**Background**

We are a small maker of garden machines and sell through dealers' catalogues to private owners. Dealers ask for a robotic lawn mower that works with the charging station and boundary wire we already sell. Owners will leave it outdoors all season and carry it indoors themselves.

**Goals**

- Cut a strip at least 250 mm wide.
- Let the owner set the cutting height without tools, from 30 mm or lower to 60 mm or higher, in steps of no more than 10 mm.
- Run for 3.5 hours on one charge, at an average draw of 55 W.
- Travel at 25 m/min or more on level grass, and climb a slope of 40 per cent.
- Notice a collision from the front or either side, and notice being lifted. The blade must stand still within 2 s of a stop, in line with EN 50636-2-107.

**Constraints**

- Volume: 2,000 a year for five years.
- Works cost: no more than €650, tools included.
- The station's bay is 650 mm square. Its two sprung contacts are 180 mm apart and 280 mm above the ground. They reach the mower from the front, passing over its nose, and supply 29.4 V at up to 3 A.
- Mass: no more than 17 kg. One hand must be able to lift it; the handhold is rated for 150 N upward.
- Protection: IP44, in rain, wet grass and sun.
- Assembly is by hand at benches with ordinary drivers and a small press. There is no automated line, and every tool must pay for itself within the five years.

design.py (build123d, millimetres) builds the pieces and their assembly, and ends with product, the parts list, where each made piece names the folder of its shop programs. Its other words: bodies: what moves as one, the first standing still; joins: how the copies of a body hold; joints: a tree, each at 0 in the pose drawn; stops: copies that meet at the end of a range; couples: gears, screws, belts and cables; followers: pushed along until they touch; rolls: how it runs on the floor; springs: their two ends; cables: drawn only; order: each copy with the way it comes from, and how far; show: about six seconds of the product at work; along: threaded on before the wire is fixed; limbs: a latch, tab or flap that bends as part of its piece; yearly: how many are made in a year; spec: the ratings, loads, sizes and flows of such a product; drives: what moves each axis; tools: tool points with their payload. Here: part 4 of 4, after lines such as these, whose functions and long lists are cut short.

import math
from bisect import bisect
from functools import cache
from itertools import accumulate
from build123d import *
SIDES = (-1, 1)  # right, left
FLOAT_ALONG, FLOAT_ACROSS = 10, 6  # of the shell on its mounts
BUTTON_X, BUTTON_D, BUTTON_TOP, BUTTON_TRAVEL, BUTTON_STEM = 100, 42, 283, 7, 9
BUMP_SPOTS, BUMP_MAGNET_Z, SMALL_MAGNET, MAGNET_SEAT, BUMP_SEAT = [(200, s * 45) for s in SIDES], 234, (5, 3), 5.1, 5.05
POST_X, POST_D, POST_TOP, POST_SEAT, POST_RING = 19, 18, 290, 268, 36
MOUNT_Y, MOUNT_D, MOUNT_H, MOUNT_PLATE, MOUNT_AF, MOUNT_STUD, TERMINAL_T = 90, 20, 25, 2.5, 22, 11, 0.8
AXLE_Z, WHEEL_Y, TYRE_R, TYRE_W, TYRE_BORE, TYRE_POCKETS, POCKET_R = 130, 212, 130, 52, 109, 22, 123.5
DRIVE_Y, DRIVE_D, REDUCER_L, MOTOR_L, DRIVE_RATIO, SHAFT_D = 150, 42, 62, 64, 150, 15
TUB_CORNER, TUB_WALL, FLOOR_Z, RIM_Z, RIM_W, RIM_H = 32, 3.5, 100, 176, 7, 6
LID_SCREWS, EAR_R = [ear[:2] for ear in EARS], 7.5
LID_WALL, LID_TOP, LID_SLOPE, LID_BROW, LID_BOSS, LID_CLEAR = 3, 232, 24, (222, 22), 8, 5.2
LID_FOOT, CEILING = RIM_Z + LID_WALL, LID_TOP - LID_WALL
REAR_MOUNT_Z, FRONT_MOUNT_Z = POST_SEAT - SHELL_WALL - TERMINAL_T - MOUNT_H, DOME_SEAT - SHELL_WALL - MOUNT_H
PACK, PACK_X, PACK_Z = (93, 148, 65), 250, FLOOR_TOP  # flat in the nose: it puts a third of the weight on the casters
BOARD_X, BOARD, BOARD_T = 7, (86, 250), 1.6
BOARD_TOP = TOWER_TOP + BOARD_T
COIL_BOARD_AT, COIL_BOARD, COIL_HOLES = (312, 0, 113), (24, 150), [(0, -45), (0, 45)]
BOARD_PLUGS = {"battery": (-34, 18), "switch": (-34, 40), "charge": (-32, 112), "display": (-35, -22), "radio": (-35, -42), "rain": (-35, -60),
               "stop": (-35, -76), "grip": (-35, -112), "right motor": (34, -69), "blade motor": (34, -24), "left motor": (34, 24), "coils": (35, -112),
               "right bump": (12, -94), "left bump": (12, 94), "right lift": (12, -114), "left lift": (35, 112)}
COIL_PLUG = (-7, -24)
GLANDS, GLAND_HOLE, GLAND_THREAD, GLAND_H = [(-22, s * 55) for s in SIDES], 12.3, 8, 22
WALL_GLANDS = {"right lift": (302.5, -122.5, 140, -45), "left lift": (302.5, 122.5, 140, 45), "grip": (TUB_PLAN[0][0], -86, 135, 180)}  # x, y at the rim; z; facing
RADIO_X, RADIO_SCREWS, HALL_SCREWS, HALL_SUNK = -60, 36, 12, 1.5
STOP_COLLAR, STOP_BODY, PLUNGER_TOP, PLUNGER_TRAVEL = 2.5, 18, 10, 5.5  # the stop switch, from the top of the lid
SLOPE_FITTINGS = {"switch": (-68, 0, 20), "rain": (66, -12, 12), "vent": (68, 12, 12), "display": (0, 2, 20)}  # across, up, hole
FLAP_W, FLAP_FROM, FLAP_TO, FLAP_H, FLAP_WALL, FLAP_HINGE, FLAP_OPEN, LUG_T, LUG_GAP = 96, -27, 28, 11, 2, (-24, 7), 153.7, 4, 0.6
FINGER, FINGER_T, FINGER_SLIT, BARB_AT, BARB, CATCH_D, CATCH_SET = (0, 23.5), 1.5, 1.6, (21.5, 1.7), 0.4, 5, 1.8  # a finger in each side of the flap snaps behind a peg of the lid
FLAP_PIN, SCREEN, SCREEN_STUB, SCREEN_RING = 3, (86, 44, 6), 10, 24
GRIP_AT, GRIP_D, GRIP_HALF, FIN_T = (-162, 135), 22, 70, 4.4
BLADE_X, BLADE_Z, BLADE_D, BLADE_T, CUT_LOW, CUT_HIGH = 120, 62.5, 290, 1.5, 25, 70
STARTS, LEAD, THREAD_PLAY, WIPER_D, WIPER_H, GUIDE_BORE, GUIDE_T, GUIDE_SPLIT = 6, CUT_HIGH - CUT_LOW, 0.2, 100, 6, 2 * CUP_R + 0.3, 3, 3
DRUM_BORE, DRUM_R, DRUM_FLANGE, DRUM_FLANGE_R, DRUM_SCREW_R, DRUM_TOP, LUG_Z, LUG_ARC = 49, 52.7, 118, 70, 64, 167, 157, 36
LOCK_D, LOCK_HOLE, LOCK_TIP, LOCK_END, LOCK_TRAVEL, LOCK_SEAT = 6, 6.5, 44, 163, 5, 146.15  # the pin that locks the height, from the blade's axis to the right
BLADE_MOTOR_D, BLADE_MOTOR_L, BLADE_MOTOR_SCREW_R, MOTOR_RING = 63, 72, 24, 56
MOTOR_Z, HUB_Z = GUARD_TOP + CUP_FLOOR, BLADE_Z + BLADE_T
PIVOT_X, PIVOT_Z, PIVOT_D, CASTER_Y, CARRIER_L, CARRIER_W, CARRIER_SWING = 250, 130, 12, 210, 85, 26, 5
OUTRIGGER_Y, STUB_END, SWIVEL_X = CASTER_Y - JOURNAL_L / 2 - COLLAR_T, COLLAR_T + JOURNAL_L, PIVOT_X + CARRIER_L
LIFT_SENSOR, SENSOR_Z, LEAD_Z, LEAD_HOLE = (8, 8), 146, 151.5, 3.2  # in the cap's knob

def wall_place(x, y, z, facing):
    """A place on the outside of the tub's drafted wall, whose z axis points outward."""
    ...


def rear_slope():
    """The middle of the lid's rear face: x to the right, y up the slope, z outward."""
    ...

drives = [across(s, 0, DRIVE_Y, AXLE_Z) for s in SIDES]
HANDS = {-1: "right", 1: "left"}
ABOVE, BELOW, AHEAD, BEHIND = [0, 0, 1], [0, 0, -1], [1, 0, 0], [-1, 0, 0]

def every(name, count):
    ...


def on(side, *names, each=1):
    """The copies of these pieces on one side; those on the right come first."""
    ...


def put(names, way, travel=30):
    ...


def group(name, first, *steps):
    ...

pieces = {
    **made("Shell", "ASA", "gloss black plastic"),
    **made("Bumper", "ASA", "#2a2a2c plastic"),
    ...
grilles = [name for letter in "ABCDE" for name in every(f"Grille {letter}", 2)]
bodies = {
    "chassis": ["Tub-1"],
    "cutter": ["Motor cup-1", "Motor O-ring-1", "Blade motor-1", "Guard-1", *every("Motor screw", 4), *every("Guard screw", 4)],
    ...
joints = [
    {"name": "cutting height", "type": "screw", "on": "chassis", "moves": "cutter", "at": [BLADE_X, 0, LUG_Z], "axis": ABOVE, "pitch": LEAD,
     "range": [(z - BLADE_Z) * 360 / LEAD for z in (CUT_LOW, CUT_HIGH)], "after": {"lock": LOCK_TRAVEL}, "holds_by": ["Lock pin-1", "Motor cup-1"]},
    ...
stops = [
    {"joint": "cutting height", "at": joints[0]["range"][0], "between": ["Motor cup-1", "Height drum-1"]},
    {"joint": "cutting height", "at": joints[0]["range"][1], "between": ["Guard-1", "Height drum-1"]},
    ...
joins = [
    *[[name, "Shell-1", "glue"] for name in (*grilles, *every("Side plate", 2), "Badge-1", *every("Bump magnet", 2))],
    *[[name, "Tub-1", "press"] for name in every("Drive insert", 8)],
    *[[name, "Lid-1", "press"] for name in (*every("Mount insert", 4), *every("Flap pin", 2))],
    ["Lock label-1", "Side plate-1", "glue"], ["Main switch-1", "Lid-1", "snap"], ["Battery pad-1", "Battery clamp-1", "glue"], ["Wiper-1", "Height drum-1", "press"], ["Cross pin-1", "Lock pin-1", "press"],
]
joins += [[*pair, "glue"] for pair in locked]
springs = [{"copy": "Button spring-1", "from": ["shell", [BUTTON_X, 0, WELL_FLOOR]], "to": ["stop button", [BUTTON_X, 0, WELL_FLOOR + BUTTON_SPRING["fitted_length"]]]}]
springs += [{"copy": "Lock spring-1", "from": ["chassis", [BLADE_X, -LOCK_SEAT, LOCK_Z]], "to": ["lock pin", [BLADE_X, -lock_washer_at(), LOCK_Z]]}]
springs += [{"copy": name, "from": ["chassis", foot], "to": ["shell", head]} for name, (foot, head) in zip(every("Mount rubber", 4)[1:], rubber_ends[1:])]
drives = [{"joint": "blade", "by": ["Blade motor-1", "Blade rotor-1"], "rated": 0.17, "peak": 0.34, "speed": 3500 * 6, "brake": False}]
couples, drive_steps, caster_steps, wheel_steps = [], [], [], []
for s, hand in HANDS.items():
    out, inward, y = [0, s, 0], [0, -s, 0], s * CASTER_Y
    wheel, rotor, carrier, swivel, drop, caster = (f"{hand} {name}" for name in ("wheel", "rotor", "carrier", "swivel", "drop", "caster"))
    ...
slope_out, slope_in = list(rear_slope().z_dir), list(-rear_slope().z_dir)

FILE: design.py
order = [
    {"put": ["Tub-1"]}, put("Grip-1", BEHIND), put("Grip terminal-1", [0, -1, 0]), *[put(on(s, "Grip screw"), [0, s, 0]) for s in SIDES],
    *[put(f"Wall {name}-{k + 1}", Plane(wall_place(*spot)).z_dir * way * (-1 if lead == "grip" else 1), 15)
      for k, (lead, spot) in enumerate(WALL_GLANDS.items()) for name, way in (("gland", 1), ("locknut", -1))],
    *drive_steps,
    put("Drum O-ring-1", ABOVE, 70),
    group("drum", ["Height drum-1"], put("Guide ring-1", BELOW), put("Wiper-1", BELOW)), put("@drum", ABOVE, 85), put(every("Drum screw", 6), ABOVE, 70),
    group("cup", ["Motor cup-1"], put("Motor O-ring-1", ABOVE, 125), put(["Blade motor-1", "Blade rotor-1"], ABOVE, 140), put(every("Motor screw", 4), BELOW)),
    {**put("@cup", ABOVE, 2 * LEAD), "lead": LEAD, "at": [BLADE_X, 0, LUG_Z]},
    group("lock", ["Lock pin-1"], put("Lock O-ring-1", [0, -1, 0], 20), put("Lock knob-1", [0, -1, 0])),
    put("Lock spring-1", ABOVE), put("Lock washer-1", ABOVE), put("@lock", [0, -1, 0], 125), put("Cross pin-1", ABOVE),
    *caster_steps,
    put("Coil board-1", ABOVE, 70), put("Main board-1", ABOVE, 50), put(every("Board screw", 8), ABOVE, 70),
    put("Battery-1", ABOVE, 80), group("clamp", ["Battery clamp-1"], put("Battery pad-1", BELOW)), put("@clamp", ABOVE), put(every("Clamp screw", 4), ABOVE),
    group("lid", ["Lid-1"], put(every("Mount insert", 4), ABOVE), put(every("Gland", 2), ABOVE), put(every("Locknut", 2), BELOW),
          put("Screen O-ring-1", slope_out), put("Touchscreen-1", slope_out), put("Flap-1", slope_out), *[put(on(s, "Flap pin"), [0, s, 0], 10) for s in SIDES],
          put(["Main switch-1", "Rain sensor-1", "Vent-1"], slope_out),
          put(["Screen nut-1", *every("Locknut", 4)[2:]], slope_in, 12),
          put(["Stop switch-1", "Stop plunger-1"], ABOVE, 40), put("Switch nut-1", BELOW, 55),
          put([*every("Bump switch", 2), "Radio module-1"], BELOW, 55), put(every("Module screw", 6), BELOW, 55),
          *[put([f"Mount {part}-{k + 1}" for part in ("foot", "rubber", "head")], ABOVE) for k in range(4)]),
    put("Lid seal-1", ABOVE, 40), put("@lid", ABOVE, 50), put(every("Lid screw", len(LID_SCREWS)), ABOVE),
    *wheel_steps,
    put(every("Ring terminal", 2), ABOVE),
    group("cover", ["Shell-1"], put(grilles, AHEAD), *[put(on(s, "Side plate"), [0, s, 0]) for s in SIDES], put("Lock label-1", [0, -1, 0]), put("Badge-1", ABOVE),
          put("Bumper-1", AHEAD, 50), put(every("Bumper screw", 4), BEHIND), put(every("Bump magnet", 2), BELOW),
          put("Button spring-1", ABOVE), put("Stop button-1", ABOVE, 45), put("Button foot-1", BELOW), put("Button screw-1", BELOW)),
    put("@cover", ABOVE, 220), put(every("Charging post", 2) + every("Dome nut", 2), ABOVE),
    put("Blade hub-1", BELOW), put("Hub set screw-1", AHEAD, 10), put("Hub screw-1", BELOW),
    put("Guard-1", BELOW, 40), put(every("Guard screw", 4), BELOW), put("Blade-1", BELOW), put(every("Blade screw", 4), BELOW),
]


def cable(d, finish, start, *way, end, body="chassis", held=1):
    """A lead that leaves its first point along start, and reaches its last along end; body carries the first points."""
    aims = [start, *[list((Vector(b) - Vector(a)).normalized()) for a, b in zip(way, way[2:])], end]
    return {"d": d, "finish": finish, "through": [[body if k < held else "chassis", list(p), list(aim)] for k, (p, aim) in enumerate(zip(way, aims))]}


def plug(name, rise=16):
    """The last two points of a lead that goes down into a socket of the main board."""
    x, y = BOARD_PLUGS[name]
    return (BOARD_X + x, y, BOARD_TOP + rise), (BOARD_X + x, y, BOARD_TOP)


def behind_slope(name, depth):
    return tuple(rear_slope().from_local_coords((*SLOPE_FITTINGS[name][:2], -depth)))


def service_loop(y, name):
    """The end of a lead of the lid: it hangs in a U behind the board, so that the lid lifts 120 with its plugs in."""
    above, socket = plug(name)
    to = socket[1]
    return (-88, y, 160), (-87, y, 132), (-72, (y + to) / 2, 116), (-57, to, 132), (-56, to, 170), ((socket[0] - 56) / 2, to, 188), above, socket


def through_wall(name, *depths):
    """Points on the axis of a gland of the tub, so far outside its wall."""
    return [tuple((wall_place(*WALL_GLANDS[name]) * Pos(0, 0, depth)).position) for depth in depths]


MOTOR_END_Y, COIL_SOCKET = DRIVE_Y - REDUCER_L - MOTOR_L, (COIL_BOARD_AT[0] + COIL_PLUG[0], COIL_PLUG[1], COIL_BOARD_AT[2] + BOARD_T)
STOP_LEAD_Z, GRIP_LEAD = LID_TOP - STOP_BODY + 4.5, (GRIP_AT[0] + 21, -GRIP_HALF - 6, GRIP_AT[1])

# Rails
#   25.9 V, 6.4 A       battery -> 10 A fuse -> main switch -> main board (lead 2 x 1.25 mm2 and thermistor); 13.4 A for a moment, with all three drives at their limit
#   29.4 V, 3 A         charging posts -> ring terminals -> glands -> diode -> MOSFET -> shunt -> fuse -> battery (2 x 0.75 mm2), ahead of the main switch, so that off
#                       isolates the drives in the dock too; the controller reads the dock's voltage and the current, and opens the MOSFET on a hot or frozen pack
#   25.9 V, drives      through the stop relay, which the stop switch's closed contact and the controller must both hold in
#   12 V, 0.06 A        regulator: the three motor controllers, which can still brake when the relay has dropped
#   5 V, 1 A            step-down converter: touchscreen, radio module
#   3.3 V, 0.2 A        regulator: controller, gyroscope and tilt sensor, touch sensor, rain sensor, Hall switches, coil board
# Loads and inputs
#   wheel motors, 1.7 A rated and 3.9 A peak; blade motor, 2.8 A and 5.6 A: a Hall controller and six MOSFETs each, by a lead of 3 x 0.75 mm2 and 5 Hall wires
#   wheel brakes, 0.25 A each to release and 0.06 A to hold: a MOSFET each on the drives' rail, by two more wires in the wheel motor's lead
#   brakes: stop switch or controller turns a bridge off, and 1 ms later shorts the motor's windings
#   stop switch: two wires, closed to run. Two bump switches and two lift sensors: three wires each, pulled up, and held low by their magnets. An open lead or a lost magnet stops it
#   a lift is both casters down, or one for a second: on uneven ground one may hang for a moment
#   grip: the bar is the electrode of a capacitive sensor, by a screened lead; a hand on it, or an open lead, stops blade and wheels before the tail is lifted
#   boundary coils: four wires to two analogue inputs; display and radio: serial ports
cables = [
    cable(5, "red rubber", ABOVE, (PACK_X - 36, 8, PACK_Z + PACK[2]), (PACK_X - 43, 13, 188), (184, 36, 198), (150, 62, 200), (100, 68, 200), (50, 50, 202), (-6, 26, 199),
          *plug("battery", 22), end=BELOW),
    cable(4, "red rubber", slope_in, behind_slope("switch", 17), (-86, 66, 184), *service_loop(58, "switch"), end=BELOW),
    cable(4, "grey rubber", slope_in, behind_slope("display", SCREEN_STUB), (-89, -1, 188), *service_loop(-6, "display"), end=BELOW),
    cable(2.5, "grey rubber", slope_in, behind_slope("rain", 9), (-92, -65, 180), *service_loop(-62, "rain"), end=BELOW),
    cable(3, "grey rubber", BELOW, (RADIO_X - 20, -24, CEILING - LID_BOSS - 8), (RADIO_X - 24, -28, 188), *service_loop(-34, "radio"), end=BELOW),
    cable(2.5, "orange rubber", BEHIND, (BUTTON_X - 6, 0, STOP_LEAD_Z), (60, -2, STOP_LEAD_Z), (20, -30, 216), (-16, -72, 210), (-60, -78, 204), (-84, -76, 186),
          *service_loop(-75, "stop"), end=BELOW),
    cable(3, "orange rubber", AHEAD, GRIP_LEAD, *through_wall("grip", GLAND_THREAD - TUB_WALL, -TUB_WALL, -TUB_WALL - GLAND_H), (-76, -92, 139), (-60, -104, 154),
          (-54, -110, 174), (-41, -112, 187), *plug("grip"), end=BELOW),
    cable(4.2, "blue rubber", ABOVE, COIL_SOCKET, (*COIL_SOCKET[:2], 140), (306, -44, 164), (298, -84, 172), (268, -108, 173), (200, -112, 177), (120, -112, 182), (64, -112, 192),
          *plug("coils"), end=BELOW),
    cable(5.5, "black rubber", ABOVE, (BLADE_X + 12, 0, MOTOR_Z + BLADE_MOTOR_L), (BLADE_X + 16, 6, 188), (BLADE_X + 20, -18, 212), (BLADE_X - 4, -40, 221),
          (76, -34, 220), (48, -25, 200), *plug("blade motor"), end=BELOW, body="cutter"),
]
for s, hand in HANDS.items():
    x, y = BOARD_PLUGS[f"{hand} motor"]
    (gland_x, gland_y), bump, lift = GLANDS[s > 0], BUMP_SPOTS[s > 0], plug(f"{hand} lift")
    charge = [(x, y + 2 * s, z) for x, y, z in service_loop(BOARD_PLUGS["charge"][1] + 4 * s - 6, "charge")]
    cables += [
        cable(5.5, "black rubber", [0, -s, 0], (17, s * MOTOR_END_Y, AXLE_Z), (32, s * 9, AXLE_Z), (52, s * 21, AXLE_Z + 2), (60, s * 48, 150), (68, (s * 62 + y) / 2, 180),
              (54, y, 195), *plug(f"{hand} motor", 20), end=BELOW),
        cable(2.5, "orange rubber", BELOW, (*bump, CEILING - LID_BOSS + HALL_SUNK - 3), (197, s * 56, 194), (178, s * 88, 146), (150, s * 97, 124), (110, s * 98, 132),
              (70, s * 96, 174), (40, s * 95, 192), *plug(f"{hand} bump"), end=BELOW),
        cable(3, "orange rubber", BEHIND, (SWIVEL_X - LIFT_SENSOR[0] / 2, s * CASTER_Y, LEAD_Z), (SWIVEL_X - 10, s * CASTER_Y, LEAD_Z), (313, s * 198, 151), (322, s * 174, 146),
              (328, s * 156, 141), *through_wall(f"{hand} lift", GLAND_H, 0, -GLAND_THREAD), (284, s * 112, 146), (270, s * 120, 160), (240, s * 128, 166), (190, s * 130, 170),
              (120, s * 126, 180), (lift[0][0] + 24, s * 122, 193), *lift, end=BELOW, body=f"{hand} carrier", held=2),
        cable(3, "red rubber" if s > 0 else "black rubber", BEHIND, (POST_X - 21, s * MOUNT_Y, REAR_MOUNT_Z + MOUNT_H - 1.4), (-22, s * 92, 257), (-44, s * 82, 253),
              (-42, s * 64, 258), (gland_x - 7, gland_y + s, 262), (gland_x, gland_y, LID_TOP + GLAND_H - 2), (gland_x, gland_y, LID_TOP), (gland_x, gland_y, CEILING - 8),
              (gland_x - 8, gland_y + 14, 204), (-62, 94 + 6 * s, 200), (-84, 103 + 6 * s, 184), *charge, end=BELOW, body="shell"),
    ]

product = {
    "name": "Robotic lawn mower",
    "yearly": 2000,
    "pieces": pieces, "bodies": bodies, "joins": joins, "joints": joints, "stops": stops, "couples": couples, "springs": springs,
    "limbs": [{"name": f"{hand} finger", "of": "Flap-1", "box": [[-s * FLAP_W / 2 - 2, FINGER[0], -1], [-s * FLAP_W / 2 + 2, FINGER[1] + 0.5, FLAP_H + 1]],
               "at": list(rear_slope().from_local_coords((-s * (FLAP_W - FINGER_T) / 2, FINGER[0], FLAP_H / 2))), "axis": [-s * v for v in slope_out], "range": [0, 1.8]}
              for s, hand in HANDS.items()],
    "followers": [{"joint": "stop plunger", "between": ["Stop plunger-1", "Button foot-1"], "toward": -1},
                  *[{"joint": f"{hand} finger", "between": [f"{hand} finger", "Lid-1"], "toward": -1} for hand in HANDS.values()]],
    "drives": drives,
    "tools": [{"on": "Blade-1", "at": [BLADE_X, 0, BLADE_Z], "payload_kg": 0}],
    "rolls": {"along": AHEAD, "wheels": [[f"{hand} {joint}", *on(s, tyre)] for s, hand in HANDS.items() for joint, tyre in (("wheel", "Tyre"), ("caster", "Caster tyre"))]},
    "cables": cables, "order": order,
    "show": [
        {"move": {"lock": LOCK_TRAVEL}, "seconds": 0.2},
        {"move": {"cutting height": -180}, "seconds": 0.8},
        {"move": {"lock": 0}, "seconds": 0.2},
        {"move": {"roll": 450, "blade": 2880}, "seconds": 2, "steady": True},
        {"move": {"bump along": -FLOAT_ALONG, "right carrier": CARRIER_SWING}, "seconds": 0.4},
        {"move": {"bump along": 0, "right carrier": 0, "right swivel": 180, "left swivel": -180, "blade": 3600}, "seconds": 0.7},
        {"move": {"roll": 150, "blade": 5400}, "seconds": 1.4, "steady": True},
        {"move": {"stop": BUTTON_TRAVEL, "flap": FLAP_OPEN}, "seconds": 0.6},
    ],
    "spec": {"size": [580, 500, 290], "grams": 15800, "volts": 25.9, "watts": 58, "ip": 44, "run_hours": 3.5,
             "loads": [{"on": "Grip-1", "newtons": 334, "way": ABOVE}]},
}
